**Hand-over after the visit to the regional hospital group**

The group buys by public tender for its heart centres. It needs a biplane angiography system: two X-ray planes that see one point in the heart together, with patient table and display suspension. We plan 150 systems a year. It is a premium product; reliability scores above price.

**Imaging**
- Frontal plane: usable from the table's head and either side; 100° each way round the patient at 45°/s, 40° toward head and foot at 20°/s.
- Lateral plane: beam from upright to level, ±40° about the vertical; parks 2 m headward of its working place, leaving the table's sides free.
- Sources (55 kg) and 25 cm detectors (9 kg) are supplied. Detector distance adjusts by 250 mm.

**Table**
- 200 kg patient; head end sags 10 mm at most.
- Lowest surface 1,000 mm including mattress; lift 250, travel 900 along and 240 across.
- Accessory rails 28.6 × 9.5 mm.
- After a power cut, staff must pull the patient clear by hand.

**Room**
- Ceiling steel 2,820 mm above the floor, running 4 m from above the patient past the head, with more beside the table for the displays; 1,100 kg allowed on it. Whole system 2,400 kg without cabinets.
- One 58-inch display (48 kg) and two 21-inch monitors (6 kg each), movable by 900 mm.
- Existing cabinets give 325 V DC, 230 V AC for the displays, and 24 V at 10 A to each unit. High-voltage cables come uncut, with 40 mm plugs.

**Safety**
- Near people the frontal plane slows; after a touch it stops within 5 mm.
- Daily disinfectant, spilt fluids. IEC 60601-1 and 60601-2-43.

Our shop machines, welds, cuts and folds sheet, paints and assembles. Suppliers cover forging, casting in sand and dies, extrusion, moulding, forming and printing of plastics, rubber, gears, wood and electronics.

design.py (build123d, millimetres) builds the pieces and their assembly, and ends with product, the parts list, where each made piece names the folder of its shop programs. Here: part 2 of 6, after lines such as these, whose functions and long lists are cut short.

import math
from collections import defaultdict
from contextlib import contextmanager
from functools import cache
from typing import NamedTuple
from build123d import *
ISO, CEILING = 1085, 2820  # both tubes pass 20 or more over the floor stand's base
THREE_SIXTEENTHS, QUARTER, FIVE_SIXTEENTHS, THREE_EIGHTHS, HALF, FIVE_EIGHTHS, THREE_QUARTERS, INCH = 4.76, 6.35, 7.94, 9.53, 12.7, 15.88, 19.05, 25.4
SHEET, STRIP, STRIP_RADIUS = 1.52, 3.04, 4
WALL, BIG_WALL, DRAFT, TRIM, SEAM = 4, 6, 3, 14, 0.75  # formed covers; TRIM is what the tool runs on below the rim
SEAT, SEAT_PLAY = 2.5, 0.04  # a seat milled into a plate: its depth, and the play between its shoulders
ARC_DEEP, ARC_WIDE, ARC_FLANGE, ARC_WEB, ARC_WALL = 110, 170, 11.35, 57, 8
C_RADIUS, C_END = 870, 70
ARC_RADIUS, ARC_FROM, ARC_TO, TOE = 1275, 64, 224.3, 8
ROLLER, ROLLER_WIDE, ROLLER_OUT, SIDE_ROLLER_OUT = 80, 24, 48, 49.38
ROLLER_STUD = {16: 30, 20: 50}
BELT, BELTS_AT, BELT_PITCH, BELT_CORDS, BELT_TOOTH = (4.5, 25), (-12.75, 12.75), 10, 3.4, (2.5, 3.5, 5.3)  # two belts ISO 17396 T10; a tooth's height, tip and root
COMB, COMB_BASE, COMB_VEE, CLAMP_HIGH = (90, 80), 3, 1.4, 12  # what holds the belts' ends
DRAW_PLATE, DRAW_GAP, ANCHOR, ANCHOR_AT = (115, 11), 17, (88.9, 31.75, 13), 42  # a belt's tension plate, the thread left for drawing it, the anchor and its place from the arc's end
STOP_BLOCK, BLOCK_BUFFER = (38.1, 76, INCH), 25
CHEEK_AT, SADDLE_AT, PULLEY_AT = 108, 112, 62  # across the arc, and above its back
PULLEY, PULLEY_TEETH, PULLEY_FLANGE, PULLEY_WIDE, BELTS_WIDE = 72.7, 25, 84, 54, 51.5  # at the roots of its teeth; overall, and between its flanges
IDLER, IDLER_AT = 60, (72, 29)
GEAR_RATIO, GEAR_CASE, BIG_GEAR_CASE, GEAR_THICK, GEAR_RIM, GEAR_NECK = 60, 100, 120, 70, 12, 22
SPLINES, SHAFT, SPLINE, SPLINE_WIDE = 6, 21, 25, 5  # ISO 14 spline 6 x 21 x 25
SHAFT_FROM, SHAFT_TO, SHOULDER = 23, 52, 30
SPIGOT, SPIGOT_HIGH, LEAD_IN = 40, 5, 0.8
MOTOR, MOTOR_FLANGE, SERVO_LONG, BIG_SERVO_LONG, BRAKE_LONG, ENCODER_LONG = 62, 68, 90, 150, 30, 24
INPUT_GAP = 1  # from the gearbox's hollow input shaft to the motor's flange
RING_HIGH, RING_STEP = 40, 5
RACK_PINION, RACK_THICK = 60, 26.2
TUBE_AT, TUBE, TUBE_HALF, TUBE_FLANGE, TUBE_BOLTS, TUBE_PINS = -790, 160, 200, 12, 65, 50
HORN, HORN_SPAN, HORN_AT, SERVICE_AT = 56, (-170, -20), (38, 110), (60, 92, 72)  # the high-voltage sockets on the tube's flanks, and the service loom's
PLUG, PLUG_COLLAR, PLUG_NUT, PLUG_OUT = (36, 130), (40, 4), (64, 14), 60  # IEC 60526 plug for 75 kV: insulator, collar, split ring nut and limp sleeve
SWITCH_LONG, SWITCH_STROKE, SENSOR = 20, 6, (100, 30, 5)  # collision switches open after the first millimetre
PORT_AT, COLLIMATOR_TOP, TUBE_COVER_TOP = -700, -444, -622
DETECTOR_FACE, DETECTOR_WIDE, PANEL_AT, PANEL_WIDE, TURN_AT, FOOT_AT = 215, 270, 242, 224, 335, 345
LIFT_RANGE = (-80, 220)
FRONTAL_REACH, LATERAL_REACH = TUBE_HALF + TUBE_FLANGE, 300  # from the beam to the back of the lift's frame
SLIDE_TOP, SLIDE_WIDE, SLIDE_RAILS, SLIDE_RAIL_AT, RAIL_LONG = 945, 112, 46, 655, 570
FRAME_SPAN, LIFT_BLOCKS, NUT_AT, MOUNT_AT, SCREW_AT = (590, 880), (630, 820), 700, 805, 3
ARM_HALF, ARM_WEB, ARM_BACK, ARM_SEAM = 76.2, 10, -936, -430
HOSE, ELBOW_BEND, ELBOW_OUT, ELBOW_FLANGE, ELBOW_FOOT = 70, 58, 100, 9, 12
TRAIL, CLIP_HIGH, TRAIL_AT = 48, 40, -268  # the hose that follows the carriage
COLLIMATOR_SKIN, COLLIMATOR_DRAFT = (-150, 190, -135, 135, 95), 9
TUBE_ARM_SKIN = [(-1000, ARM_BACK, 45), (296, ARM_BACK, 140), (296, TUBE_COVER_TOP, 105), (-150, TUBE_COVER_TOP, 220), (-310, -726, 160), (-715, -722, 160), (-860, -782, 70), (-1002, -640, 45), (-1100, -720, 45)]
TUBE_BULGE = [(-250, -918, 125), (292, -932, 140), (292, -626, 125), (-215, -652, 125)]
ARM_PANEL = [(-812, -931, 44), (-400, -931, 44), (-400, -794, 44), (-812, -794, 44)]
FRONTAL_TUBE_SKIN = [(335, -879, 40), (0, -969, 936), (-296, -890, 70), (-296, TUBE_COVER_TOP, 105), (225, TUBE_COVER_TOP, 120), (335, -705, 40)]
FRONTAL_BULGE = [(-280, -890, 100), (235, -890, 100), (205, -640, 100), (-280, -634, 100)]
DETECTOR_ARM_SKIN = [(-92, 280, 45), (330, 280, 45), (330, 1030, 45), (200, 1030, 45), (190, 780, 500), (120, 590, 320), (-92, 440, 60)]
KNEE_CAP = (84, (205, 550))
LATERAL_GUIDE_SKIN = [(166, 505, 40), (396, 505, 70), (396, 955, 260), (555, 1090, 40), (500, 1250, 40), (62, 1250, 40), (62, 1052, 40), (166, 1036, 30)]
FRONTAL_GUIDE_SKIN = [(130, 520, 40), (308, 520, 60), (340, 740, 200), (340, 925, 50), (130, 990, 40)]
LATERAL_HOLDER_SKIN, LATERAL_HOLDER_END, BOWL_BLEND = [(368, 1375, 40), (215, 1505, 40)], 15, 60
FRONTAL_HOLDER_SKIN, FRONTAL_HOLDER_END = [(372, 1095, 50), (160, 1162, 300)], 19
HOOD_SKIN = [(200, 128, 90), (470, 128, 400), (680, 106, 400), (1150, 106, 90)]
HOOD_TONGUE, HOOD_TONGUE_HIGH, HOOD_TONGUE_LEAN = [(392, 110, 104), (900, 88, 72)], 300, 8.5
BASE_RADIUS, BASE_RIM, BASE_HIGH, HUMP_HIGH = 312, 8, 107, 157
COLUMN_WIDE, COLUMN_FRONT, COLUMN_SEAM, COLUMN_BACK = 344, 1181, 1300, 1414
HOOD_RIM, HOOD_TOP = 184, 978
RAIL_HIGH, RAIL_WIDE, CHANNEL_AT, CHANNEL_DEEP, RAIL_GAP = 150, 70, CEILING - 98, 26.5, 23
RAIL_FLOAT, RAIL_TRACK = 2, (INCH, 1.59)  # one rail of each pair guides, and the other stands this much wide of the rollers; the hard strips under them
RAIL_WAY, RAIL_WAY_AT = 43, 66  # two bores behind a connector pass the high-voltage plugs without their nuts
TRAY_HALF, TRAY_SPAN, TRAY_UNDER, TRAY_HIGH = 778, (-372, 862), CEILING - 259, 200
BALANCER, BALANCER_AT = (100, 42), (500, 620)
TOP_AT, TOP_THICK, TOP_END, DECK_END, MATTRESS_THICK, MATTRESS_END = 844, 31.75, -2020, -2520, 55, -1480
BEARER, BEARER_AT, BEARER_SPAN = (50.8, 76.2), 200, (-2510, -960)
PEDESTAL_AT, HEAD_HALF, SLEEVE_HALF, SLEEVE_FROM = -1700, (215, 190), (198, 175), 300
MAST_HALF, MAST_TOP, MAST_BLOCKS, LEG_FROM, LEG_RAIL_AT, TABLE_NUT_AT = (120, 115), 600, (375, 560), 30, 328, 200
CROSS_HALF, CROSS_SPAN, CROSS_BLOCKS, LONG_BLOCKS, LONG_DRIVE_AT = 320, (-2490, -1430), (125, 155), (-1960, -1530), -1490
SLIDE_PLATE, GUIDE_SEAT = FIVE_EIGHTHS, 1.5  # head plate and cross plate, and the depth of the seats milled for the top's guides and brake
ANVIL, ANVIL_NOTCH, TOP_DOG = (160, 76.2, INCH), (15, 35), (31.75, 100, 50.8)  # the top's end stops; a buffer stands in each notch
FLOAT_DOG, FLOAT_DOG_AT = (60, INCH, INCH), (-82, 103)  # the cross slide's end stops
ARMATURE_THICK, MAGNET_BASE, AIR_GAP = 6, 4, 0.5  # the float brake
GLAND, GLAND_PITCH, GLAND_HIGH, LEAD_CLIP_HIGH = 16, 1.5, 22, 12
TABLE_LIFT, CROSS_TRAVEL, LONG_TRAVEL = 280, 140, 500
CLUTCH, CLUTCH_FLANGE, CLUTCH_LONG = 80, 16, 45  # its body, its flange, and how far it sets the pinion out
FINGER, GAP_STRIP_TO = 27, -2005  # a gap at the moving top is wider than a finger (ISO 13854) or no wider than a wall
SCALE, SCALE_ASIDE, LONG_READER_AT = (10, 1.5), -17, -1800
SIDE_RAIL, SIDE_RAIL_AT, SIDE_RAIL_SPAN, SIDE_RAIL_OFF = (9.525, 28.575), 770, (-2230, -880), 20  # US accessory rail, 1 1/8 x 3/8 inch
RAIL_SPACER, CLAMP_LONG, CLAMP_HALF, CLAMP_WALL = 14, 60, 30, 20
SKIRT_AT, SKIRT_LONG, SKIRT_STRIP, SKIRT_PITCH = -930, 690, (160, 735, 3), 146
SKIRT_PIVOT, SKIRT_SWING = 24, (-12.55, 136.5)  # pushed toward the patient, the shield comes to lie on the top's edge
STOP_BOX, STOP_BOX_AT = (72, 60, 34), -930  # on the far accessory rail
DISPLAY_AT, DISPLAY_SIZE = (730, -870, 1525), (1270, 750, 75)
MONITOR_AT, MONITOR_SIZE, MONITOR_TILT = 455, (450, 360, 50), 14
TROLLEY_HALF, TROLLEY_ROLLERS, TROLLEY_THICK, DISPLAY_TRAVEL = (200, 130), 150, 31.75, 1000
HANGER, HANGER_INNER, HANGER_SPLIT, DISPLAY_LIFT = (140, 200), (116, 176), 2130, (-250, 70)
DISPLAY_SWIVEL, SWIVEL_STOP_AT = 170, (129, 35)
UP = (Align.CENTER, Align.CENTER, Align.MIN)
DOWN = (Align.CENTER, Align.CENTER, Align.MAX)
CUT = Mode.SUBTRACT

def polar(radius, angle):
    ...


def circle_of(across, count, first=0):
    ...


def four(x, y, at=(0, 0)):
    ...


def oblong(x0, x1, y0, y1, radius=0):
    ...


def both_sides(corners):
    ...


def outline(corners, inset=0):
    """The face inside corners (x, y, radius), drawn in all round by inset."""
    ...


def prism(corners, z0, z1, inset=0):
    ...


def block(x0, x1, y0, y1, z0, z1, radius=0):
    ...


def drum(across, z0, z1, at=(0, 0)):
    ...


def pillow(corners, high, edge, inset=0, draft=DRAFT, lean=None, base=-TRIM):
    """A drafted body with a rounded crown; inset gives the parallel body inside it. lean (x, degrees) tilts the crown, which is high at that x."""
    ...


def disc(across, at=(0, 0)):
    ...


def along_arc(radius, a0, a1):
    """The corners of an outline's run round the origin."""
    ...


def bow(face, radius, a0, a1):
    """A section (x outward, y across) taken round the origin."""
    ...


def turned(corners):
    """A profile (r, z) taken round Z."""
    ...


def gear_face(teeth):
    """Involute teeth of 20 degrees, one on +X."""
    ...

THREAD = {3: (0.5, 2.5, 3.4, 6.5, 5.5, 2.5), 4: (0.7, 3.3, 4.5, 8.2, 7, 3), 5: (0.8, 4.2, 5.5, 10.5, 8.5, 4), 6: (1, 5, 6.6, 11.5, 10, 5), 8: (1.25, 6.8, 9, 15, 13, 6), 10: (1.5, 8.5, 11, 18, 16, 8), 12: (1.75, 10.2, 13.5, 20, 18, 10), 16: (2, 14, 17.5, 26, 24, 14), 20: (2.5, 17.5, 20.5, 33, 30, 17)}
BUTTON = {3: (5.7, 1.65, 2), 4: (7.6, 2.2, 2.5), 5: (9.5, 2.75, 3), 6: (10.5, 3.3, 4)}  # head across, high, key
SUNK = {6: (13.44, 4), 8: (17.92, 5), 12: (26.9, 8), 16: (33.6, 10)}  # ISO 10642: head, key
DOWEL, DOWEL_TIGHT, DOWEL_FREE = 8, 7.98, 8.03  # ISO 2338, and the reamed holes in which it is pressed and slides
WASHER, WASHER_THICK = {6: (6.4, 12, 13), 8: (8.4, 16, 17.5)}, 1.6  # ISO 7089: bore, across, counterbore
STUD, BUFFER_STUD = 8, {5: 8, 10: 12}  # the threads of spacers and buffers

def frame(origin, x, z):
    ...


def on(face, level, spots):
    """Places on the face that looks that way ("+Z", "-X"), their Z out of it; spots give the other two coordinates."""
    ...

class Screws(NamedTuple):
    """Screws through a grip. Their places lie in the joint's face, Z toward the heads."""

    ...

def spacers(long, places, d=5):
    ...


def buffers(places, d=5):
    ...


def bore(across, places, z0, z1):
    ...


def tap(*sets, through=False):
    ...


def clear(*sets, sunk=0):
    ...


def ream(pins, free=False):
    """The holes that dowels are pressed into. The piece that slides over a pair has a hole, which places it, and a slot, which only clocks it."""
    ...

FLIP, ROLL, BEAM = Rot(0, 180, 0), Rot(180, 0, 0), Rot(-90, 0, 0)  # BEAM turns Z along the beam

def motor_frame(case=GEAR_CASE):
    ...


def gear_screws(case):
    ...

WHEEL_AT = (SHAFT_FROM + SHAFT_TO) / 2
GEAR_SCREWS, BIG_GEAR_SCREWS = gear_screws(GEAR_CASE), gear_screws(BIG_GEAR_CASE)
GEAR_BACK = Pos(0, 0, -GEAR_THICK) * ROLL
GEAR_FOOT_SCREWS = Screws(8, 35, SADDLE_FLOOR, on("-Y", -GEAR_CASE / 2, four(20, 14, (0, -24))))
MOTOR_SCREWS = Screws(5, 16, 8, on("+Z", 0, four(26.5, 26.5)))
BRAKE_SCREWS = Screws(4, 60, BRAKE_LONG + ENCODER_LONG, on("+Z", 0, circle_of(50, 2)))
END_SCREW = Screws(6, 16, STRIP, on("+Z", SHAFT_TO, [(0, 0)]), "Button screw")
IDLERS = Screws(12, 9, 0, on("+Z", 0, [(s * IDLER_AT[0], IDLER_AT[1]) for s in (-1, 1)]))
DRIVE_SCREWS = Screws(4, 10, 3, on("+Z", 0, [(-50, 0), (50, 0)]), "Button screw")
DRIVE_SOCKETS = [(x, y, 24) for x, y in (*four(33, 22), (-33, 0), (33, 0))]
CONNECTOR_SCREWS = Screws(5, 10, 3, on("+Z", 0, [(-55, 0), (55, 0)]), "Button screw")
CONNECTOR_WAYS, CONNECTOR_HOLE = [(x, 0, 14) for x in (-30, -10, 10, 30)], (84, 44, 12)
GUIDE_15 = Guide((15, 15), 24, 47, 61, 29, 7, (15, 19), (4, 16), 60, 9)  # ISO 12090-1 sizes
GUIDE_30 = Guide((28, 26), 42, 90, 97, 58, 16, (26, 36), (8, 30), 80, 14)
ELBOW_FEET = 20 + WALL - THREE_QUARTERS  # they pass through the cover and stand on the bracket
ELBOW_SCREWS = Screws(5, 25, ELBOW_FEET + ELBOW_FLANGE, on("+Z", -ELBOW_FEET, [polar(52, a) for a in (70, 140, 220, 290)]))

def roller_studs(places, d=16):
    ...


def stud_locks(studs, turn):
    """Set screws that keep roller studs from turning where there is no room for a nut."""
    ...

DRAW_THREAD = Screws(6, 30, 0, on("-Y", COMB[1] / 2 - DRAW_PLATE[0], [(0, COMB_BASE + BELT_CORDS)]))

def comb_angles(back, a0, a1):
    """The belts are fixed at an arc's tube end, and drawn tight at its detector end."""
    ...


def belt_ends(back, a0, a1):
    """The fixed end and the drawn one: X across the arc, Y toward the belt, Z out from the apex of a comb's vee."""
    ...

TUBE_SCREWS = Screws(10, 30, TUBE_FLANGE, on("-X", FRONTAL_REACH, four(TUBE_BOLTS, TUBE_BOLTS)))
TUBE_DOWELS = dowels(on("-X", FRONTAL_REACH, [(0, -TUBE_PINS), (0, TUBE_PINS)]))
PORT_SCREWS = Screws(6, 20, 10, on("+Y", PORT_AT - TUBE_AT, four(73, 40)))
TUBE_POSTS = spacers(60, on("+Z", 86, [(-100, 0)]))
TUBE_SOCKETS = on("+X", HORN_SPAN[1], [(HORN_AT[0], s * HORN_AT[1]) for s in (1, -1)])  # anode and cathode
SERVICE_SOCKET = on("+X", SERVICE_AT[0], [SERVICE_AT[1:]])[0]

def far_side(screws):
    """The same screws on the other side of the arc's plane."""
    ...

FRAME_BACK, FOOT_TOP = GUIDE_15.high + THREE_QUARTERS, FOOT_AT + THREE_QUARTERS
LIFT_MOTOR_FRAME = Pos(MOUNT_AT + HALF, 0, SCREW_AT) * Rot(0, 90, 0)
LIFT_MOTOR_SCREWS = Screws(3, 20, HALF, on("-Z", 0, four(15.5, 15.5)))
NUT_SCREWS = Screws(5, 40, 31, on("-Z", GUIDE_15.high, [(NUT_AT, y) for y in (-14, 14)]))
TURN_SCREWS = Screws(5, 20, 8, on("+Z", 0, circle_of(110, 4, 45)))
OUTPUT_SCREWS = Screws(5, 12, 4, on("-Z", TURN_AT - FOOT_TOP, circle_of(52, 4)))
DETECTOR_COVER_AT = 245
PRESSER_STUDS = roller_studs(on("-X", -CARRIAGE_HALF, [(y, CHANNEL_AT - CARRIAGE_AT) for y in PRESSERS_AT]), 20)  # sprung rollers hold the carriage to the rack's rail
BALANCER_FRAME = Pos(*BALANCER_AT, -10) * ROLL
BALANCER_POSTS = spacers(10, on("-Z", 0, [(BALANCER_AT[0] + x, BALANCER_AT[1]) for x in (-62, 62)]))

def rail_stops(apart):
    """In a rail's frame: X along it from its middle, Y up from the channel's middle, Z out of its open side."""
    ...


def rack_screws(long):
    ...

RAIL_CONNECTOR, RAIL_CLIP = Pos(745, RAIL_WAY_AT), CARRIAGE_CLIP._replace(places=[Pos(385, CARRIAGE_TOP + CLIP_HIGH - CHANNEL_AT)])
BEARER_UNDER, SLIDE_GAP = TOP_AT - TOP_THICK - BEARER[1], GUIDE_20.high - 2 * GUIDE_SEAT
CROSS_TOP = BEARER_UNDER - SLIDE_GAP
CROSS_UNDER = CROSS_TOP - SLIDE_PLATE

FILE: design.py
HEAD_TOP = CROSS_UNDER - SLIDE_GAP
HEAD_UNDER = HEAD_TOP - SLIDE_PLATE
TABLE_GEARBOX = Pos(0, 0, THREE_QUARTERS + GEAR_THICK) * Rot(0, 0, -90)
MAST_SIDE_FRAME, LEG_FRAME = (Plane.YZ.offset(x).location for x in (MAST_HALF[0] + SEAT - THREE_QUARTERS, MAST_HALF[0] + GUIDE_30.high - SEAT))
MAST_WEB_FRAME = frame((0, MAST_HALF[1] - HALF, 0), (-1, 0, 0), (0, 1, 0))
LEG_GUIDE = frame((MAST_HALF[0] + GUIDE_30.high, 0, 0), (0, 0, 1), (-1, 0, 0))
MAST_BLOCK_FRAMES, LEG_RAIL = [LEG_GUIDE * Pos(z, 0) for z in MAST_BLOCKS], LEG_GUIDE * Pos(LEG_RAIL_AT, 0)
LEG_STOPS = GUIDE_30.stops(MAST_BLOCKS, (0, TABLE_LIFT), 21).at(LEG_GUIDE * Pos(0, 0, SEAT))
LEG_SCREWS = Screws(10, 40, SLIDE_PLATE, on("+Z", HEAD_UNDER, [(LEG_FRAME.position.X + THREE_QUARTERS / 2, y) for y in (-75, -40, 40, 75)]))
RAM_SCREWS = Screws(6, 30, SLIDE_PLATE, on("+Z", HEAD_UNDER, circle_of(60, 4, 45)))
TABLE_NUT_SCREWS = Screws(6, 25, 12, on("-Z", TABLE_NUT_AT, circle_of(60, 4, 45)))
SLEEVE_POSTS = spacers(60, on("+Y", MAST_HALF[1], [(x, z) for x in (-85, 85) for z in (230, 570)]))
MAST_DRIVES, MAST_BOARD = [Pos(0, z, HALF) for z in (290, 500)], Pos(0, 395, HALF)
HEAD_SCREWS = Screws(5, 10, SHEET, on("+Y", HEAD_HALF[1], [(x, HEAD_TOP - SLIDE_PLATE / 2) for x in (-120, 0, 120)]), "Button screw")
DUCT_POSTS = spacers(120, on("-Y", -HEAD_HALF[1], [(x, HEAD_TOP - SLIDE_PLATE / 2) for x in (-175, 175)]))
PLINTH_POSTS = spacers(160, on("+Z", THREE_QUARTERS, [(x, y) for x in (-140, 140) for y in (-280, 260)]))
TABLE_CONNECTOR, PLINTH_CONNECTOR = Pos(0, 250, THREE_QUARTERS), Pos(-40, -322, THREE_QUARTERS + PLINTH_POSTS.grip + WALL)
SOCKET_POSTS = spacers(PLINTH_POSTS.grip, CONNECTOR_SCREWS.at(PLINTH_CONNECTOR * Pos(0, 0, -PLINTH_POSTS.grip - WALL)).places)
CROSS_RAILS = [Pos(0, s * CROSS_BLOCKS[1], CROSS_UNDER + GUIDE_SEAT) * ROLL for s in (1, -1)]
CROSS_BLOCK_FRAMES = [rail * Pos(s * CROSS_BLOCKS[0], 0) for rail in CROSS_RAILS for s in (-1, 1)]
HALF_TURNS = (Pos(), Rot(0, 0, 180))
FLOAT_DOGS = [half * Pos(*FLOAT_DOG_AT, CROSS_UNDER) for half in HALF_TURNS]
FLOAT_STOPS = [dog * Pos(FLOAT_DOG[0] + CROSS_TRAVEL + BLOCK_BUFFER, 0, -SLIDE_GAP) for dog in FLOAT_DOGS]
FLOAT_DOG_SCREWS = Screws(8, 30, SLIDE_PLATE, on("+Z", 0, [(2, 0), (20, 0)]))
FLOAT_STOP_SCREWS = Screws(8, 30, 16.5, FLOAT_DOG_SCREWS.places)
FLOAT_STOP_STUD = buffers(on("-X", -FLOAT_DOG[0] / 2, [(0, FLOAT_DOG[2] / 2 + 0.5)]), 10)
MAGNET_AT = 65
MAGNET_FOOT, ARMATURE_BACK = HEAD_TOP - GUIDE_SEAT, CROSS_UNDER + GUIDE_SEAT
BRAKE_BASE, ARMATURE = oblong(-58, 58, MAGNET_AT - 22, MAGNET_AT + 22, 6), oblong(-205, 205, MAGNET_AT - 38, MAGNET_AT + 22, 4)
MAGNET_PINS = on("+Z", MAGNET_FOOT + MAGNET_BASE, [(x, MAGNET_AT) for x in (-30, 30)])
MAGNET_SCREWS = Screws(5, 16, MAGNET_BASE, on("+Z", MAGNET_FOOT, [(x, MAGNET_AT) for x in (-50, 50)]))
ARMATURE_SCREWS = Screws(5, 16, ARMATURE_THICK, on("-Z", ARMATURE_BACK, [(x, MAGNET_AT - 30) for x in (-190, 0, 190)]))
RISERS = {"motor": 50, "clutch": -50, "reader": 70, "stop": -70}  # where the leads to the cross slide rise, across the table
HEAD_CLIPS = buffers(on("-Z", HEAD_UNDER, [(x, -160) for x in RISERS.values()]))
GLANDS = Screws(GLAND, 10, 0, on("-Z", CROSS_UNDER, [(20, -285), (-20, -285), (0, -250)]))  # motor, clutch, reader
CROSS_CLIP = buffers(on("-Z", CROSS_UNDER, [(0, -340)]))
LONG_RAILS = [Pos(s * BEARER_AT, 0, BEARER_UNDER + GUIDE_SEAT) * Rot(0, 0, 90) * ROLL for s in (1, -1)]  # in the room's frame but for TABLE_BACK, as all that follows
LONG_BLOCK_FRAMES = [rail * Pos(y, 0) for rail in LONG_RAILS for y in LONG_BLOCKS]
LONG_RAIL, LONG_RAIL_AT = BEARER_SPAN[1] - BEARER_SPAN[0], Pos(sum(BEARER_SPAN) / 2, 0)
# Top and patient bring 15 J at 0.3 m/s. Two buffers take 30 J in 10 mm; then the dogs meet the anvils' steel, with all four blocks still on their rails
ANVILS = [Pos(s * (BEARER_AT + BEARER[0] / 2 + TOP_DOG[0] - ANVIL[2] / 2), sum(BEARER_SPAN) / 2, CROSS_TOP) * Plane.YZ.offset(-ANVIL[2] / 2).location for s in (1, -1)]
ANVIL_SCREWS = Screws(10, 40, SLIDE_PLATE, on("-Y", 0, [(x, ANVIL[2] / 2) for x in (-30, 10, 50)]))
ANVIL_STUDS = buffers([on(face, s * (ANVIL[0] / 2 - ANVIL_NOTCH[0]), [(ANVIL[1] - ANVIL_NOTCH[1] / 2, ANVIL[2] / 2)])[0] for face, s in (("-X", -1), ("+X", 1))], 10)
TOP_DOG_AT = ANVIL[0] / 2 - ANVIL_NOTCH[0] + BLOCK_BUFFER + LONG_TRAVEL + TOP_DOG[1] / 2
TOP_DOGS = [[Pos(0, sum(BEARER_SPAN) / 2 + s * TOP_DOG_AT) * half * Pos(BEARER[0] / 2, 0, BEARER_UNDER + 2 + TOP_DOG[2] / 2) for s in (-1, 1)] for half in HALF_TURNS]  # on either flank of a bearer
TOP_DOG_SCREWS = Screws(12, 45, TOP_DOG[0], on("+X", 0, [(y, 0) for y in (-30, 30)]))
LONG_GEARBOX = frame((WHEEL_AT + CLUTCH_LONG, LONG_DRIVE_AT, CROSS_TOP + GEAR_CASE / 2), (0, -1, 0), (-1, 0, 0))
LONG_FOOT_SCREWS = GEAR_FOOT_SCREWS._replace(length=30, grip=SLIDE_PLATE, washers=True)
PINION_GUARD_FRAME = Pos(0, LONG_DRIVE_AT, CROSS_TOP)
PINION_GUARD_SCREWS = Screws(5, 12, WALL, on("+Z", 0, [(-35, -20), (-35, 20)]), "Button screw")
GAP_STRIP_FRAMES = [Pos(s * BEARER_AT, 0, CROSS_TOP) for s in (1, -1)]
GAP_STRIP_SCREWS = Screws(6, 20, FIVE_SIXTEENTHS, on("+Z", 0, [(0, CROSS_SPAN[0] + 60), (0, GAP_STRIP_TO - 60)]), "Sunk screw")
CROSS_SCALE, LONG_SCALE = CROSS_RAILS[1] * Pos(0, SCALE_ASIDE, GUIDE_SEAT), LONG_RAILS[0] * Pos(LONG_READER_AT, SCALE_ASIDE, GUIDE_SEAT)  # beside a rail, and the reader between its blocks
READER_SCREWS = Screws(4, 12, WALL, on("-Z", SLIDE_GAP, [(-10, -12), (10, -12)]), "Button screw")
READER_WAY, READER_WAY_AT = 14, (-36, -134)  # the cross reader's lead comes up beside the dog's lane
TABLE_RACK_FRAME = frame((0, LONG_DRIVE_AT, TOP_AT - TOP_THICK), (0, -1, 0), (0, 0, -1))
TOP_SCREWS = Screws(8, 35, 20, on("+Z", TOP_AT - TOP_THICK, [(0, y) for y in (-1000, -1220, -1440, -1960)]), washers=True)
DECK_SCREWS = TOP_SCREWS._replace(places=on("+Z", TOP_AT - TOP_THICK, [(0, y) for y in (-2080, -2460)]))
BEARER_FRAMES = [Pos(s * BEARER_AT, 0) for s in (1, -1)]
BEARER_RAIL = BEARER_FRAMES[0].inverse() * LONG_RAILS[0] * LONG_RAIL_AT
SIDE_AT = CROSS_HALF + FIVE_SIXTEENTHS
SIDE_SCREWS = Screws(6, 20, FIVE_SIXTEENTHS, on("+X", CROSS_HALF, [(y, CROSS_TOP - SLIDE_PLATE / 2) for y in (-1460, -1660, -1860, -2060)]), "Button screw")
SIDE_RAIL_SCREWS = Screws(6, 35, SIDE_RAIL_OFF + FIVE_SIXTEENTHS, on("-X", SIDE_AT + SIDE_RAIL_OFF, [(y, SIDE_RAIL_AT) for y in (-1000, -1310, -1620, -1930)]))
ACCESSORY_FRAMES = [frame((s * (SIDE_AT + SIDE_RAIL_OFF), 0, SIDE_RAIL_AT), (0, 1, 0), (s, 0, 0)) for s in (1, -1)]
TAIL_FROM, TAIL_SPAN = -2110, (620, 808)
TAIL_SCREWS = Screws(5, 10, SHEET, on("-Y", CROSS_SPAN[0], [(x, CROSS_TOP - SLIDE_PLATE / 2) for x in (-250, 0, 250)]), "Button screw")
STOP_BUTTON, STOP_NECK, STOP_DEEP = on("-X", -SIDE_AT - SHEET - 0.5, [(-2235, 655)])[0], 22, 44  # IEC 60947-5-1 D22


def left_side(screws):
    return screws._replace(places=[Pos(-2 * p.position.X, 0) * p * ROLL for p in screws.places])


def clamp_frame(y):
    """On the near accessory rail's outer face; X points away from the table."""
    return Pos(-SIDE_AT - SIDE_RAIL_OFF - SIDE_RAIL[0], y, SIDE_RAIL_AT) * Rot(0, 0, 180)


CLAMP_TOP = Pos(CLAMP_WALL / 2 + 0.5, 0, CLAMP_HALF)
KNOB = Screws(8, CLAMP_WALL, 0, on("+X", CLAMP_WALL + 0.5, [(0, 0)]))
POST_STUD = Screws(10, 16, 0, [CLAMP_TOP])
MODULE_SCREWS = Screws(6, 16, 6, [CLAMP_TOP * Pos(0, y) for y in (-20, 20)])
SKIRT_BAR, SKIRT_FRAME = (THREE_QUARTERS, INCH), CLAMP_TOP * Pos(0, 0, SKIRT_PIVOT)
SKIRT_BAR_SCREWS = MODULE_SCREWS.at(Pos(0, 0, SKIRT_PIVOT))._replace(length=35, grip=INCH)
STRIP_FRAMES = [SKIRT_FRAME * frame((s * SKIRT_BAR[0] / 2, -140 - k * SKIRT_PITCH, INCH / 2), (0, s, 0), (s, 0, 0)) for k, s in enumerate((1, -1, 1, -1))]
STRIP_SCREWS = Screws(5, 10, SKIRT_STRIP[2], on("+Z", 0, [(-50, 0), (50, 0)]), "Button screw")
SCREEN_POST, INJECTOR_POST = 30, 165
FAR_CLAMP = Rot(0, 0, 180) * clamp_frame(-STOP_BOX_AT)
FOOT_SWITCH = Pos(-130, -850)

# Displays: the yoke's frame has X along the display and Z toward the table
YOKE_FRAME = frame((DISPLAY_AT[0] + DISPLAY_SIZE[2] + THREE_EIGHTHS, *DISPLAY_AT[1:]), (0, -1, 0), (-1, 0, 0))
HANGER_AT = Pos(YOKE_FRAME.position.X + HANGER_INNER[0] / 2, DISPLAY_AT[1])
TROLLEY_UNDER = CHANNEL_AT - TROLLEY_THICK / 2
PIVOT_HIGH = 30
TROLLEY_STUDS = roller_studs([p for s in "+-" for p in on(s + "Y", int(s + "1") * TROLLEY_HALF[1], [(k * TROLLEY_ROLLERS, CHANNEL_AT) for k in (-1, 1)])])
TROLLEY_LOCKS = stud_locks(TROLLEY_STUDS, ROLL)
DRAG_STUD, DRAG_REACH = buffers(on("+Y", TROLLEY_HALF[1], [(0, CHANNEL_AT)]), 10), RAIL_GAP + RAIL_FLOAT + CHANNEL_DEEP
SWIVEL_STOP = buffers(on("-Z", TROLLEY_UNDER, [polar(*SWIVEL_STOP_AT)]), 10)
BRIDGE_CONNECTOR = Pos(610, RAIL_WAY_AT)
BRIDGE_FRAMES = [HANGER_AT * frame((DISPLAY_TRAVEL / 2, s * (TROLLEY_HALF[1] + RAIL_GAP + RAIL_FLOAT * (s > 0)), CHANNEL_AT), (s, 0, 0), (0, -s, 0)) for s in (1, -1)]
BRIDGE_STOPS = rail_stops(2 * TROLLEY_ROLLERS + DISPLAY_TRAVEL)
PIVOT_SCREWS = Screws(8, 45, TROLLEY_THICK, on("+Z", TROLLEY_UNDER, circle_of(100, 6)))
HANGER_SCREWS = Screws(8, 25, 12, on("-Z", TROLLEY_UNDER - PIVOT_HIGH, four(86, 45)))
TROLLEY_POSTS = spacers(160, on("-Z", TROLLEY_UNDER, four(146, 40)))
TROLLEY_COVER_FRAME = Pos(0, 0, CEILING - RAIL_HIGH - 5) * FLIP
TROLLEY_DRIVE, TROLLEY_BOARD = (Pos(x, y, TROLLEY_UNDER + TROLLEY_THICK) * Rot(0, 0, turn) for x, y, turn in ((125, -66, 0), (-128, 0, 90)))
YOKE_SCREWS = Screws(10, 25, THREE_EIGHTHS, on("+Z", 0, four(45, 15, (0, DISPLAY_SIZE[1] / 2 + 35))))
DISPLAY_SCREWS = Screws(8, 25, THREE_EIGHTHS, on("-Z", THREE_EIGHTHS, four(200, 200)))  # VESA 400
MONITOR_ARM_WIDE, MONITOR_ARM_RADIUS, MONITOR_ARM_BEND = 130, 5, DISPLAY_SIZE[1] / 2 + 55
MONITOR_ARM_FRAMES = [frame((s * MONITOR_AT - MONITOR_ARM_WIDE / 2, MONITOR_ARM_BEND, 0), (0, 0, -1), (1, 0, 0)) for s in (-1, 1)]  # Y is up, X to the rear
MONITOR_ARM = [polar(250, 90 + MONITOR_TILT), (0, 0), (0, -155)]
MONITOR_ARM_SCREWS = Screws(6, 12, THREE_SIXTEENTHS, on("+X", 0, four(30, 40, (-110, MONITOR_ARM_WIDE / 2))))
MONITOR_FRAME = frame((*polar(MONITOR_SIZE[1] / 2, 90 + MONITOR_TILT), MONITOR_ARM_WIDE / 2), (0, 0, 1), (*polar(1, 180 + MONITOR_TILT), 0))
MONITOR_SCREWS = Screws(4, 12, THREE_SIXTEENTHS, on("-Z", 0, four(50, 50)), "Button screw")  # VESA 100
GUARD = both_sides([(-440, 140, -INCH / 2), (-680, 140, -INCH / 2), (-680, -410, THREE_EIGHTHS + SIDE_RAIL_OFF + INCH / 2)])
GUARD_SCREWS = Screws(6, 35, INCH, on("-Z", 0, [(s * x, GUARD[0][1]) for s in (-1, 1) for x in (460, 520)]))
SAFETY_EDGE_FRAME = Pos(0, *GUARD[2][1:]) * Rot(math.degrees(math.atan2(GUARD[1][2] - GUARD[2][2], GUARD[1][1] - GUARD[2][1])), 0, 0)  # in the plane of the rail's lower bends
GUARD_STAY_SCREWS = Screws(6, 40, THREE_EIGHTHS + SIDE_RAIL_OFF, on("-Z", THREE_EIGHTHS + SIDE_RAIL_OFF, [(x, GUARD[2][1]) for x in (-45, 45)]))


# ================================================================ skins: the outer bodies that the covers are cut from


def lengthwise(corners):
    return [*corners, *((c[0], -c[1], c[2]) for c in corners[::-1])]


def blended(parts, radius):
    with BuildPart(mode=Mode.PRIVATE) as body:
        add(parts)
        fillet([e for e in body.edges() if all(p.shell().distance_to(e @ 0.5) < 0.01 for p in parts)], radius)
    return body.part


def swelling(corners, inset):
    """Half a round body about Y, from its outline's right side."""
    with BuildPart(mode=Mode.PRIVATE) as body:
        with BuildSketch(Plane.XY.offset(-TRIM)):
            add(outline([(-50, corners[0][1]), *corners, (-50, corners[-1][1])], inset))
            split(bisect_by=Plane.YZ)
        revolve(axis=Axis((0, 0, -TRIM), (0, -1, 0)), revolution_arc=180)
    return body.part


@cache
def tube_arm_skin(inset):
    return pillow(TUBE_ARM_SKIN, ARM_HALF + 20 + WALL, 34, inset) + pillow(TUBE_BULGE, 150, 108, inset) + pillow(ARM_PANEL, ARM_HALF + 23 + WALL, 34, inset)


@cache
def frontal_tube_skin(inset):
    return pillow(FRONTAL_TUBE_SKIN, ARM_HALF + 20 + WALL, 30, inset) + pillow(FRONTAL_BULGE, 150, 86, inset)


@cache
def collimator_skin(inset):
    return pillow(oblong(*COLLIMATOR_SKIN), COLLIMATOR_TOP + WALL - TUBE_COVER_TOP, 48, inset, draft=COLLIMATOR_DRAFT)


@cache
def detector_skin(inset):
    half = DETECTOR_WIDE / 2
    return pillow(oblong(-half, half, -half, half, 36), 52, 10, inset) + pillow(oblong(9 - half, half - 9, 9 - half, half - 9, 36), TURN_AT + WALL - DETECTOR_COVER_AT, 18, inset)


@cache
def bumper_skin(inset):
    """Its rim slides into the detector's cover."""
    half = DETECTOR_WIDE / 2 - WALL - 1.5
    return pillow(oblong(-half, half, -half, half, 31), DETECTOR_COVER_AT - DETECTOR_FACE, 14, inset)


@cache
def hood_skin(inset):
    """X along the beam. A raised tongue with a round end runs down the rounded front."""
    end = Plane(Pos(HOOD_TOP, 0) * Rot(0, 90 - DRAFT, 0)).offset(-inset)
    with BuildPart(mode=Mode.PRIVATE) as body:
        add(pillow(lengthwise(HOOD_SKIN), 272, 62, inset, lean=(FOOT_AT, 4)))
        split(bisect_by=end, keep=Keep.BOTTOM)
        fillet(body.faces().filter_by(end).sort_by(Axis.X)[-1].edges().sort_by(Axis.Z)[1:], 18 - inset)
        add(pillow(lengthwise(HOOD_TONGUE), HOOD_TONGUE_HIGH, 50, inset, lean=(FOOT_AT, HOOD_TONGUE_LEAN)))
    return body.part


@cache
def detector_arm_skin(inset):
    """The dog-leg flares into a round foot over the detector, and has a round cap at its knee."""
    high = SLIDE_WIDE / 2 + 20 + WALL
    return blended([pillow(DETECTOR_ARM_SKIN, high, 26, inset), pillow(disc(*KNEE_CAP), high + 16, 9, inset)], 6 + inset) + swelling([(128, 300), (124, 385, 50), (40, 452)], inset)


@cache
def lateral_guide_skin(inset):
    return pillow(LATERAL_GUIDE_SKIN, ARM_HALF + 10 + WALL, 16, inset)


@cache
def frontal_guide_skin(inset):
    return pillow(FRONTAL_GUIDE_SKIN, ARM_HALF + 20 + WALL, 14, inset)


def holder_outline(corners, radius, end):
    """Its lower edge follows the arc's inside."""
    inside = radius - ARC_DEEP / 2 - 4
    return [*both_sides([(*polar(inside / math.cos(math.radians(3)), 90 - end), 40), *corners]), along_arc(inside, 87 + end, 93 - end)[1]]


@cache
def lateral_holder_skin(inset):
    """A saddle over the arc, out of which a bowl rises round the swivel."""
    saddle = pillow(holder_outline(LATERAL_HOLDER_SKIN, ARC_RADIUS, LATERAL_HOLDER_END), CHEEK_AT + THREE_QUARTERS + 60 + WALL, 22, inset)
    return blended([saddle, swelling([(180, 1262), (280, 1440, 150), (283, 1530)], inset)], BOWL_BLEND + inset)

@cache
def frontal_holder_skin(inset):
    return pillow(holder_outline(FRONTAL_HOLDER_SKIN, C_RADIUS, FRONTAL_HOLDER_END), CHEEK_AT + THREE_QUARTERS + 20 + WALL, 24, inset)


@cache
def base_skin(inset):
    """X runs from the pivot to the column."""
    pivot = lengthwise([(-BASE_RADIUS, BASE_RADIUS, BASE_RADIUS), (90, BASE_RADIUS, BASE_RADIUS), (460, 190, 80)])
    return blended([pillow(pivot, BASE_HIGH - BASE_RIM, 30, inset), pillow(lengthwise([(210, 228, 110), (1470, 205, 70)]), HUMP_HIGH - BASE_RIM, 22, inset)], 10 + inset)


def column_outline():
    return lengthwise([(80, COLUMN_WIDE / 2, 50), (ISO + COLUMN_WIDE / 2, COLUMN_WIDE / 2, COLUMN_WIDE / 2)])


@cache
def column_front_skin(inset):
    """X is up. The foot sweeps forward under the holder."""
    deep, half = COLUMN_SEAM - COLUMN_FRONT, COLUMN_WIDE / 2 - 4
    return pillow(column_outline(), deep, 24, inset) + pillow(oblong(90, 840, -half, half, 55), deep, 30, inset, lean=(710, 18))


@cache
def column_back_skin(inset):
    return pillow(column_outline(), COLUMN_BACK - COLUMN_SEAM, 36, inset)


@cache
def carriage_skin(inset):
    return pillow(oblong(-TRAY_HALF, TRAY_HALF, *TRAY_SPAN, 56), TRAY_HIGH, 36, inset)


@cache
def plinth_skin(inset):
    return pillow(oblong(-290, 290, -420, 390, 110), THREE_QUARTERS + PLINTH_POSTS.grip + WALL, 40, inset, draft=12)


@cache
def trolley_skin(inset):
    return pillow(oblong(-260, 260, -230, 230, 120), TROLLEY_COVER_FRAME.position.Z - TROLLEY_UNDER + TROLLEY_POSTS.grip + WALL, 45, inset, draft=20)


# ================================================================ bought parts, to catalogue sizes


def hexagon(flats, z0, z1):
    return prism(circle_of(flats / math.cos(math.pi / 6), 6), z0, z1)


def make_cap_screw(d, length):
    head, key = THREAD[d][4:]
    with BuildPart() as screw:
        add(turned([(0, -length), (d / 2, -length), (d / 2, 0), (head / 2, 0), (head / 2, d), (0, d)]))
        add(hexagon(key, 0.45 * d, d), mode=CUT)
    return screw.part


def make_button_screw(d, length):
    head, high, key = BUTTON[d]
    with BuildPart() as screw:
        add(turned([(0, -length), (d / 2, -length), (d / 2, 0), (head / 2, 0), (0.46 * head, 0.45 * high), (0.62 * key, high), (0, high)]))
        add(hexagon(key, 0.2 * high, high), mode=CUT)
    return screw.part


def make_spacer(d, long):
    with BuildPart() as spacer:
        add(hexagon(2 * d, 0, long))
        Cylinder(d / 2, STUD, align=DOWN)
        add(drum(d, max(long - 10, 2), long), mode=CUT)
    return spacer.part


def make_nut(d, flats, high):
    with BuildPart() as nut:
        add(hexagon(flats, 0, high))
        Hole(d / 2)
    return nut.part


def make_sunk_screw(d, length):
    head, key = SUNK[d]
    with BuildPart() as screw:
        add(turned([(0, -length), (d / 2, -length), (d / 2, (d - head) / 2), (head / 2, 0), (0, 0)]))
        add(hexagon(key, -0.375 * d, 0), mode=CUT)
    return screw.part


def make_dowel(length):
    with BuildPart() as dowel:
        Cylinder(DOWEL / 2, length, align=UP)
        chamfer(dowel.edges().filter_by(GeomType.CIRCLE), LEAD_IN)
    return dowel.part


def make_set_screw(d, length):
    with BuildPart() as screw:
        Cylinder(d / 2, length, align=DOWN)
        add(hexagon(d / 2, -4, 0), mode=CUT)
    return screw.part


def make_washer(hole, across, thick=WASHER_THICK):
    with BuildPart() as washer:
        Cylinder(across / 2, thick, align=UP)
        Hole(hole / 2)
    return washer.part


def make_buffer(across, high, d):
    with BuildPart() as buffer:
        Cylinder(across / 2, high, align=UP)
        Cylinder(d / 2, BUFFER_STUD[d], align=DOWN)
    return buffer.part


def make_roller(d):
    """A load roller with a side roller across its face."""
    with BuildPart() as roller:
        rim, inner = ROLLER / 2, ROLLER_WIDE - ROLLER_OUT
        add(turned([(0, ROLLER_STUD[d]), (d / 2, ROLLER_STUD[d]), (d / 2, 0), (19, 0), (19, inner), (rim - 1, inner), (rim, inner - 1), (rim, 1 - ROLLER_OUT), (rim - 1, -ROLLER_OUT), (0, -ROLLER_OUT)]))
        with Locations((0, 0, 11 - SIDE_ROLLER_OUT)):
            Cylinder(11, 14, rotation=(90, 0, 0))
    return roller.part


def make_presser():
    reach = RAIL_GAP + RAIL_FLOAT + CHANNEL_DEEP
    with BuildPart() as presser:
        add([drum(PRESSER_STUDS.d, 0, PRESSER_STUDS.length), drum(44, 8 - reach, 0)])
        with Locations((0, 0, 15 - reach)):
            Cylinder(15, 16, rotation=(90, 0, 0))
    return presser.part


def make_gear_case(size):
    half, motor, screws = size / 2, motor_frame(size), gear_screws(size)
    with BuildPart() as case:
        add([block(-half, half, -half, half, -GEAR_THICK, 0, 10), drum(SPIGOT - SEAT_PLAY, 0, SPIGOT_HIGH)])
        chamfer(case.faces().sort_by(Axis.Z)[-1].edges(), LEAD_IN)
        add(motor * square(MOTOR_FLANGE, -GEAR_NECK, 0, 5))
        add([drum(size - 38, -60, -8), drum(SHOULDER + 0.1, -66, SPIGOT_HIGH), motor * drum(22.1, -50, 0), motor * drum(30.1, -30, -10)], mode=CUT)
        clear(screws, screws.at(GEAR_BACK), sunk=10)
        tap(MOTOR_SCREWS.at(motor), *([GEAR_FOOT_SCREWS] if size == GEAR_CASE else []))
    return case.part


def spline(z0, z1, play=0):
    half = (SPLINE_WIDE - play) / 2
    ribs = [Rot(0, 0, 360 * k / SPLINES) * block(SHAFT / 4, SPLINE, -half, half, z0, z1) for k in range(SPLINES)]
    return (drum(SHAFT - play, z0, z1) + ribs) & drum(SPLINE - play, z0, z1)


def shaft_end():
    r, top = SPLINE / 2, SHAFT_TO - 0.5
    return spline(SHAFT_FROM, top, SEAT_PLAY) & turned([(0, 0), (r + 1, 0), (r + 1, top - 2), (r - 1, top), (0, top)])


def make_gear_output(size):
    """The crown wheel on its splined shaft."""
    with BuildPart() as shaft:
        add([drum(SHOULDER, -65.95, SHAFT_FROM), drum(size - 40, -23.5, -8.05), shaft_end()])
        tap(END_SCREW)
    return shaft.part


def make_gear_input():
    with BuildPart() as pinion:
        add(turned([(0, -57), (8, -57), (11, -42), (11, -29.95), (15, -29.95), (15, -10.05), (11, -10.05), (11, -INPUT_GAP), (7, -INPUT_GAP), (7, -25), (0, -25)]))
        add(block(0, 9.3, -2.5, 2.5, -25, 0), mode=CUT)
    return pinion.part


def make_servo_stator(long):
    with BuildPart() as stator:
        add(block(*(s * MOTOR_FLANGE / 2 for s in (-1, 1, -1, 1)), 0, 8, 5))
        Cylinder(MOTOR / 2, long, align=UP)
        add([block(-9, 9, 28, 48, long - 40, long - 16, 3), drum(15, long - 16, long, (0, 40))])  # hybrid socket: power, brake, encoder
        add([drum(14.1, 0, long), drum(37, 10, long - 12)], mode=CUT)
        clear(MOTOR_SCREWS)
        tap(BRAKE_SCREWS.at(Pos(0, 0, long)))
    return stator.part


def make_servo_rotor(long):
    with BuildPart() as rotor:
        add([drum(14, -25, long + BRAKE_LONG + 14), drum(36, 10.05, long - 12.05), block(0, 9, -2.5, 2.5, -23, -3)])  # DIN 6885 key 5 x 5
    return rotor.part


def make_motor_brake():
    with BuildPart() as brake:
        add(turned([(7.05, 0), (MOTOR / 2, 0), (MOTOR / 2, 4), (22, 4), (22, 9), (MOTOR / 2, 9), (MOTOR / 2, BRAKE_LONG), (7.05, BRAKE_LONG)]))
        clear(BRAKE_SCREWS)
    return brake.part


def make_motor_encoder():
    with BuildPart() as encoder:
        Cylinder(MOTOR / 2 - 1, ENCODER_LONG, align=UP)
        add(drum(14.1, 0, 16), mode=CUT)
        clear(BRAKE_SCREWS)
    return encoder.part


def ball_track(ring, play):
    """The raceway between the two rings, from below."""
    r, z = ring.race / 2 + play, RING_HIGH / 2
    return [(r, z - 5), (r + 5, z), (r, z + 5)]


def make_inner_race(ring):
    with BuildPart() as race:
        r, top = ring.race / 2 - 0.05, RING_HIGH - RING_STEP
        add(turned([(ring.bore / 2, 0), (r - 1, 0), (r, 1), *ball_track(ring, -0.05), (r, top), (ring.bore / 2, top)]))
        tap(ring.inner_screws())
    return race.part


def make_geared_race(ring):
    """Ordered with its dowel hole and slot."""
    with BuildPart() as race:
        extrude(Pos(0, 0, RING_STEP) * gear_face(ring.teeth), RING_HIGH - RING_STEP, dir=(0, 0, 1))
        add(turned([(0, 0), (ring.race / 2 + 0.05, 0), *ball_track(ring, 0.05), (ring.race / 2 + 0.05, RING_HIGH), (0, RING_HIGH)]), mode=CUT)
        clear(ring.outer_screws(), sunk=12)
        ream(ring.dowels(), free=True)
    return race.part


def splined_bore():
    add(spline(0, SHAFT_TO + 2), mode=CUT)


def make_rack_pinion(across):
    """At its pitch circle."""
    with BuildPart() as wheel:
        add(drum(across, SHAFT_FROM, SHAFT_TO))
        chamfer(wheel.edges().filter_by(GeomType.CIRCLE), 1)
        splined_bore()
    return wheel.part


PULLEY_SPAN = (WHEEL_AT - PULLEY_WIDE / 2, WHEEL_AT + PULLEY_WIDE / 2)


def make_pulley():
    (high, tip, root), r = BELT_TOOTH, PULLEY / 2
    with BuildPart() as pulley:
        with BuildSketch(Plane.XY.offset(WHEEL_AT)):
            Circle(r + high)
            with PolarLocations(0, PULLEY_TEETH):
                add(outline([(r, -tip / 2), (r + high, -root / 2 - 0.5), (r + high, root / 2 + 0.5), (r, tip / 2)]), mode=CUT)
        extrude(amount=BELTS_WIDE / 2, both=True)
        add([drum(PULLEY_FLANGE, PULLEY_SPAN[0], WHEEL_AT - BELTS_WIDE / 2), drum(PULLEY_FLANGE, WHEEL_AT + BELTS_WIDE / 2, PULLEY_SPAN[1])])
        add([drum(50, 0, SHAFT_FROM), drum(50, SHAFT_TO, PULLEY_SPAN[1])], mode=CUT)
        splined_bore()
    return pulley.part


def make_idler():
    with BuildPart() as idler:
        add([drum(IDLERS.d, 0.5, THREE_EIGHTHS), drum(36, THREE_EIGHTHS, PULLEY_SPAN[0]), drum(IDLER, *PULLEY_SPAN)])
        add(hexagon(10, PULLEY_SPAN[1] - 8, PULLEY_SPAN[1]), mode=CUT)
    return idler.part


def make_belt_loop(back):  # the stretch of an arc's belt that stands in the drive, without its teeth; it travels along the belt, which is drawn on beneath it
    """An omega: the belt leaves the arc under one idler, wraps twelve teeth of the pulley, and goes back under the other."""
    (x, y), (thick, wide) = IDLER_AT, BELT
    leave = math.degrees(math.atan2(y, x) - math.acos(((PULLEY + IDLER) / 2 + thick) / math.hypot(x, y)))

    def side(out):
        return [*along_arc(PULLEY / 2 + out, -90, leave), *((x + c[0], y + c[1], *c[2:]) for c in along_arc(IDLER / 2 + thick - out, 180 + leave, 90))]

    with BuildPart() as loop:
        add(prism([*side(BELT_TOOTH[0]), *side(thick)[::-1]], -wide / 2, wide / 2))
        mirror(about=Plane.YZ)
        add(drum(2 * (back + thick), -wide, wide, (0, PULLEY_AT + back)), mode=CUT)
    return loop.part


def comb_teeth(play=0):
    """The toothed line between a belt's end and its comb."""
    (high, tip, root), half = BELT_TOOTH, COMB[1] // 2
    tooth = [(-root / 2 - play, high), (-tip / 2 - play, 0), (tip / 2 + play, 0), (root / 2 + play, high)]
    return [(-half, COMB_BASE + high), *((y + a, COMB_BASE + z) for y in range(BELT_PITCH // 2 - half, half, BELT_PITCH) for a, z in tooth), (half, COMB_BASE + high)]


def make_arc_belt(back, a0, a1):  # its teeth face the arc, and are drawn only in the combs
    (thick, wide), combs, edge = BELT, belt_ends(back, a0, a1), COMB[1] / 2 + 3
    apex, (first, last) = combs[0].position.length, comb_angles(back, a0, a1)
    ramp = math.atan2(edge, apex + COMB_BASE) + math.acos(back / math.hypot(edge, apex + COMB_BASE))
    landing = [(r * math.sin(ramp), r * math.cos(ramp) - apex) for r in (back, back + thick)]
    end = Plane.YZ * prism([*comb_teeth(), (edge, COMB_BASE), *landing, (edge, COMB_BASE + thick), (-COMB[1] / 2, COMB_BASE + thick)], -wide / 2, wide / 2)
    with BuildPart() as belt:
        add(bow(outline(oblong(0, thick, -wide / 2, wide / 2)), back, first + math.degrees(ramp), last - math.degrees(ramp)))
        add([comb * end for comb in combs])
    return belt.part


def make_tension_plate():  # its toothed plate, cap and their screws are drawn as one
    half, end, top = BELT[1] / 2, COMB[1] / 2, COMB_BASE + BELT[0]
    with BuildPart() as plate:
        add(block(-half, half, end - DRAW_PLATE[0], end, 0, DRAW_PLATE[1]))
        extrude(Plane.YZ * outline([*comb_teeth(0.1), (end, top), (-end, top)]), half, both=True, mode=CUT)
        bore(DRAW_THREAD.d, DRAW_THREAD.places, -DRAW_THREAD.length - 3, 0)
    return plate.part


def make_rack(long):
    with BuildPart() as rack:
        add([block(-long / 2, long / 2, -15, 15, 0, RACK_THICK), block(-long / 2, long / 2, 15, 30, 0, 10)])
        clear(rack_screws(long))
    return rack.part


def rail_section(guide):
    half, high = guide.rail[0] / 2, guide.rail[1]
    return both_sides([(half, 0), (half, high - 10), (half - 2, high - 8), (half - 2, high - 6), (half, high - 4), (half, high)])


def make_guide_rail(guide, long=RAIL_LONG):
    with BuildPart() as rail:
        extrude(Plane.YZ * outline(rail_section(guide)), long / 2, both=True)
        clear(guide.rail_screws(long), sunk=guide.rail[1])
    return rail.part


def make_guide_block(guide):
    with BuildPart() as runner:
        half = guide.long / 2
        add([block(-half, half, -guide.body / 2, guide.body / 2, 4.5, guide.high), block(10 - half, half - 10, -guide.wide / 2, guide.wide / 2, guide.high - guide.flange, guide.high)])
        extrude(Plane.YZ * outline(rail_section(guide), -0.04), half, both=True, mode=CUT)
        clear(guide.block_screws())
    return runner.part


def make_lift_motor():
    with BuildPart() as motor:
        add([block(-20, 20, -20, 20, 0, 62, 4), drum(38, 62, 100)])
        add(drum(12.1, 0, 40), mode=CUT)
        add(drum(22.1, 14, 40), mode=CUT)
        tap(LIFT_MOTOR_SCREWS)
    return motor.part


def make_lift_screw():
    with BuildPart() as screw:
        add([drum(12, NUT_AT - LIFT_RANGE[1] - 22 - MOUNT_AT - HALF, 15), drum(22, 14.05, 39.95)])
    return screw.part


def make_lift_nut():
    with BuildPart() as nut:
        add(block(NUT_AT - 18, NUT_AT + 18, -20, 20, GUIDE_15.high - NUT_SCREWS.grip, GUIDE_15.high, 3))
        bore(12.1, [LIFT_MOTOR_FRAME], -200, 0)
        clear(NUT_SCREWS)
    return nut.part


def make_turn_case():
    with BuildPart() as case:
        add(turned([(35.05, 0), (62, 0), (62, 8), (48, 8), (48, 50), (44, 54), (14, 54), (14, 46), (40.05, 46), (40.05, 10), (35.05, 10)]))
        clear(TURN_SCREWS)
    return case.part


def make_turn_output():
    with BuildPart() as output:
        add(turned([(14, TURN_AT - FOOT_TOP), (35, TURN_AT - FOOT_TOP), (35, 10.05), (40, 10.05), (40, 45.95), (14, 45.95)]))
        tap(OUTPUT_SCREWS)
    return output.part


HUB_SET_SCREW = Screws(6, 12, 12, on("-X", (SEAT_PLAY - SPLINE) / 2, [(0, 38)]), "Set screw")


def make_table_screw():
    with BuildPart() as screw:
        add([drum(49, SHAFT_FROM, 64), drum(25, 64, TABLE_NUT_AT + TABLE_LIFT + 65 - TABLE_GEARBOX.position.Z)])
        splined_bore()
        bore(HUB_SET_SCREW.d, HUB_SET_SCREW.places, -2, 13)
    return screw.part


def make_table_nut():
    with BuildPart() as nut:
        add([drum(74, TABLE_NUT_AT - TABLE_NUT_SCREWS.grip, TABLE_NUT_AT), drum(44, TABLE_NUT_AT, TABLE_NUT_AT + 60)])
        add(drum(25.1, 0, 400), mode=CUT)
        clear(TABLE_NUT_SCREWS)
    return nut.part


def make_clutch_case():
    end = SHAFT_FROM + CLUTCH_LONG - 2
    with BuildPart() as case:
        add([square(GEAR_CASE - 2, 0, CLUTCH_FLANGE, 10), drum(CLUTCH, 0, end)])
        add([drum(SPIGOT, 0, SHAFT_FROM), drum(60.1, SHAFT_FROM - 0.05, 58.05), drum(SHOULDER + 0.1, 0, end)], mode=CUT)
        tap(GEAR_SCREWS)
    return case.part


def make_clutch_shaft():  # its two halves are drawn engaged, as one
    with BuildPart() as shaft:
        add([drum(60, SHAFT_FROM, 58), drum(SHOULDER, 58, SHAFT_FROM + CLUTCH_LONG), Pos(0, 0, CLUTCH_LONG) * shaft_end()])
        splined_bore()
        tap(END_SCREW.at(Pos(0, 0, CLUTCH_LONG)))
    return shaft.part


def make_magnetic_scale(travel):
    with BuildPart() as tape:
        add(block(-travel - 30, travel + 30, -SCALE[0] / 2, SCALE[0] / 2, 0.1, SCALE[1]))  # on its adhesive film
    return tape.part


def make_position_reader():
    half, foot = SCALE[0] / 2, SLIDE_GAP
    with BuildPart() as reader:
        add([block(-18, 18, -half, half, SCALE[1] + 0.5, foot), block(-18, 18, -19, half, foot - WALL, foot)])
        clear(READER_SCREWS)
    return reader.part


def make_brake_base():
    with BuildPart() as base:
        add([prism(BRAKE_BASE, MAGNET_FOOT, MAGNET_FOOT + MAGNET_BASE), *(p * drum(10, 0, 12) for p in MAGNET_PINS)])
        clear(MAGNET_SCREWS)
    return base.part


def make_brake_magnet():
    """It floats on the base's two pins. With current it lifts itself to the armature, as drawn; without, it drops by the air gap."""
    with BuildPart() as magnet:
        add(block(-42, 42, MAGNET_AT - 22, MAGNET_AT + 22, MAGNET_FOOT + MAGNET_BASE + AIR_GAP, ARMATURE_BACK - ARMATURE_THICK, 6))
        bore(10.1, MAGNET_PINS, 0, 13.5)
    return magnet.part


def make_brake_armature():
    with BuildPart() as strip:
        add(prism(ARMATURE, ARMATURE_BACK - ARMATURE_THICK, ARMATURE_BACK))
        clear(ARMATURE_SCREWS)
    return strip.part


def make_servo_drive():
    with BuildPart() as drive:
        add([block(-56, 56, -35, 35, 0, 3, 4), block(-43, 43, -35, 35, 3, 20), *(drum(14, 20, z, (x, y)) for x, y, z in DRIVE_SOCKETS)])
        with Locations((0, 0, 20)), GridLocations(9, 0, 5, 1):
            Box(3, 70, 8, align=UP)
        clear(DRIVE_SCREWS)
    return drive.part


def make_cable_connector():
    with BuildPart() as connector:
        add([block(-64, 64, -25, 25, 0, 3, 6), block(-46, 46, -17, 17, 3, 10, 5), *(drum(17, 10, z, (x, y)) for x, y, z in CONNECTOR_WAYS)])
        clear(CONNECTOR_SCREWS)
    return connector.part


def make_hose_elbow(keep):
    """One of two shells, which close round the cables and grip the hose's ribs."""
    with BuildPart() as elbow:
        with BuildLine(Plane.XZ) as way:
            FilletPolyline((0, 0), (0, ELBOW_BEND + 6), (ELBOW_OUT, ELBOW_BEND + 6), radius=ELBOW_BEND)
        with BuildSketch():
            Circle(HOSE / 2 + 6)
            Circle(HOSE / 2 + 0.5, mode=CUT)
        sweep(path=way.wire())
        add(turned([(HOSE / 2 + 3, 0), (59, 0), (59, ELBOW_FLANGE), (HOSE / 2 + 3, ELBOW_FLANGE)]))
        add([p * drum(ELBOW_FOOT, 0, ELBOW_FEET) for p in ELBOW_SCREWS.places])
        clear(ELBOW_SCREWS)
        split(bisect_by=Plane.XZ, keep=keep)
    return elbow.part


def make_hose_clip():
    with BuildPart() as clip:
        Box(20, 24, CLIP_HIGH, align=UP)
        Cylinder(RAIL_CLIP.d / 2, RAIL_CLIP.length, align=DOWN)
        with Locations(Pos(0, 0, CLIP_HIGH) * Rot(0, 90, 0)):
            Cylinder(TRAIL / 2 + 3, 20)
            Hole(TRAIL / 2 + 0.1)
    return clip.part


def make_hose_balancer():
    with BuildPart() as balancer:
        Cylinder(BALANCER[0] / 2, BALANCER[1], align=UP)
        fillet(balancer.faces().sort_by(Axis.Z)[-1].edges(), 8)
        add(block(-72, 72, -12, 12, 0, WALL, 8))
        clear(BALANCER_POSTS.tops().seen_from(BALANCER_FRAME))
    return balancer.part


def make_xray_tube():
    """Its flange is ordered with a dowel hole and slot."""
    r = TUBE / 2
    with BuildPart() as tube:
        band = [(r, 0), (r + 3, 0), (r + 3, 24), (r, 24)]
        add(Rot(0, 90, 0) * turned([(0, -TUBE_HALF), (r, -TUBE_HALF, 20), *((a, b + x) for x in (-160, 110) for a, b in band), (r, TUBE_HALF), (0, TUBE_HALF)]))
        add(Rot(0, 90, 0) * block(-78, 78, -78, 78, TUBE_HALF, FRONTAL_REACH, 12))
        add([block(-85, 85, 45, PORT_AT - TUBE_AT, -52, 52), drum(26, -86, 86, tuple(TUBE_POSTS.places[0].position)[:2])])
        add([block(HORN_SPAN[0], HORN_SPAN[1] - 30, HORN_AT[0] - 18, HORN_AT[0] + 18, -HORN_AT[1], HORN_AT[1]), *(p * drum(HORN, HORN_SPAN[0] - HORN_SPAN[1], 0) for p in TUBE_SOCKETS)])
        add([block(0, SERVICE_AT[0] - 20, 78, PORT_AT - TUBE_AT, 45, SERVICE_AT[2]), SERVICE_SOCKET * drum(30, -SERVICE_AT[0], 0)])
        bore(PLUG[0] + 0.2, TUBE_SOCKETS, -PLUG[1] - 1, 0)
        ream(TUBE_DOWELS, free=True)
        clear(TUBE_SCREWS)
        tap(PORT_SCREWS, TUBE_POSTS, far_side(TUBE_POSTS))
    return tube.part


def make_tube_plug():
    (collar, thick), r = PLUG_COLLAR, PLUG[0] / 2
    with BuildPart() as plug:
        add(turned([(0, -PLUG[1]), (r - 2, -PLUG[1]), (r, 2 - PLUG[1]), (r, 0), (collar / 2, 0), (collar / 2, thick), (15, thick), (15, 10), (10, PLUG_OUT), (0, PLUG_OUT)]))
    return plug.part


def make_plug_nut():  # it closes round the cable once that is laid; its two halves are drawn as one
    (across, grip), thick = PLUG_NUT, PLUG_COLLAR[1]
    with BuildPart() as nut:
        add(turned([(15.5, thick), (HORN / 2, thick), (HORN / 2, -grip), (across / 2, -grip), (across / 2, 8), (15.5, 10)]))
    return nut.part


def make_switch_body():
    top = SWITCH_LONG - SWITCH_STROKE
    with BuildPart() as body:
        add([hexagon(14, 0, top), drum(5, -STUD, 0)])
        add([drum(11.1, 2, 5 + SWITCH_STROKE), drum(9.1, 2, top)], mode=CUT)
    return body.part


def make_switch_plunger():
    """The switch's own spring holds its collar against the body's lip."""
    with BuildPart() as plunger:
        add([drum(11, 2 + SWITCH_STROKE, 5 + SWITCH_STROKE), drum(9, 2 + SWITCH_STROKE, SWITCH_LONG)])
        add(drum(5, SWITCH_LONG - 8, SWITCH_LONG), mode=CUT)
    return plunger.part


def make_proximity_sensor(size):
    with BuildPart() as sensor:
        with BuildSketch():
            RectangleRounded(*size[:2], 4)
        extrude(amount=size[2])
    return sensor.part


def make_cable_gland():
    with BuildPart() as gland:
        add([drum(GLAND, -GLANDS.length, 0), hexagon(20, 0, 5), turned([(0, 5), (9.5, 5), (9.5, GLAND_HIGH, 4), (0, GLAND_HIGH)])])
        Hole(BUS / 2 + 0.1)
    return gland.part


def make_lead_clip():
    with BuildPart() as clip:
        add([block(-7, 7, -6, 6, 0, LEAD_CLIP_HIGH + 7, 2), drum(HEAD_CLIPS.d, -HEAD_CLIPS.length, 0)])
        bore(BUS + 0.2, on("+Y", 0, [(0, LEAD_CLIP_HIGH)]), -7, 7)
    return clip.part
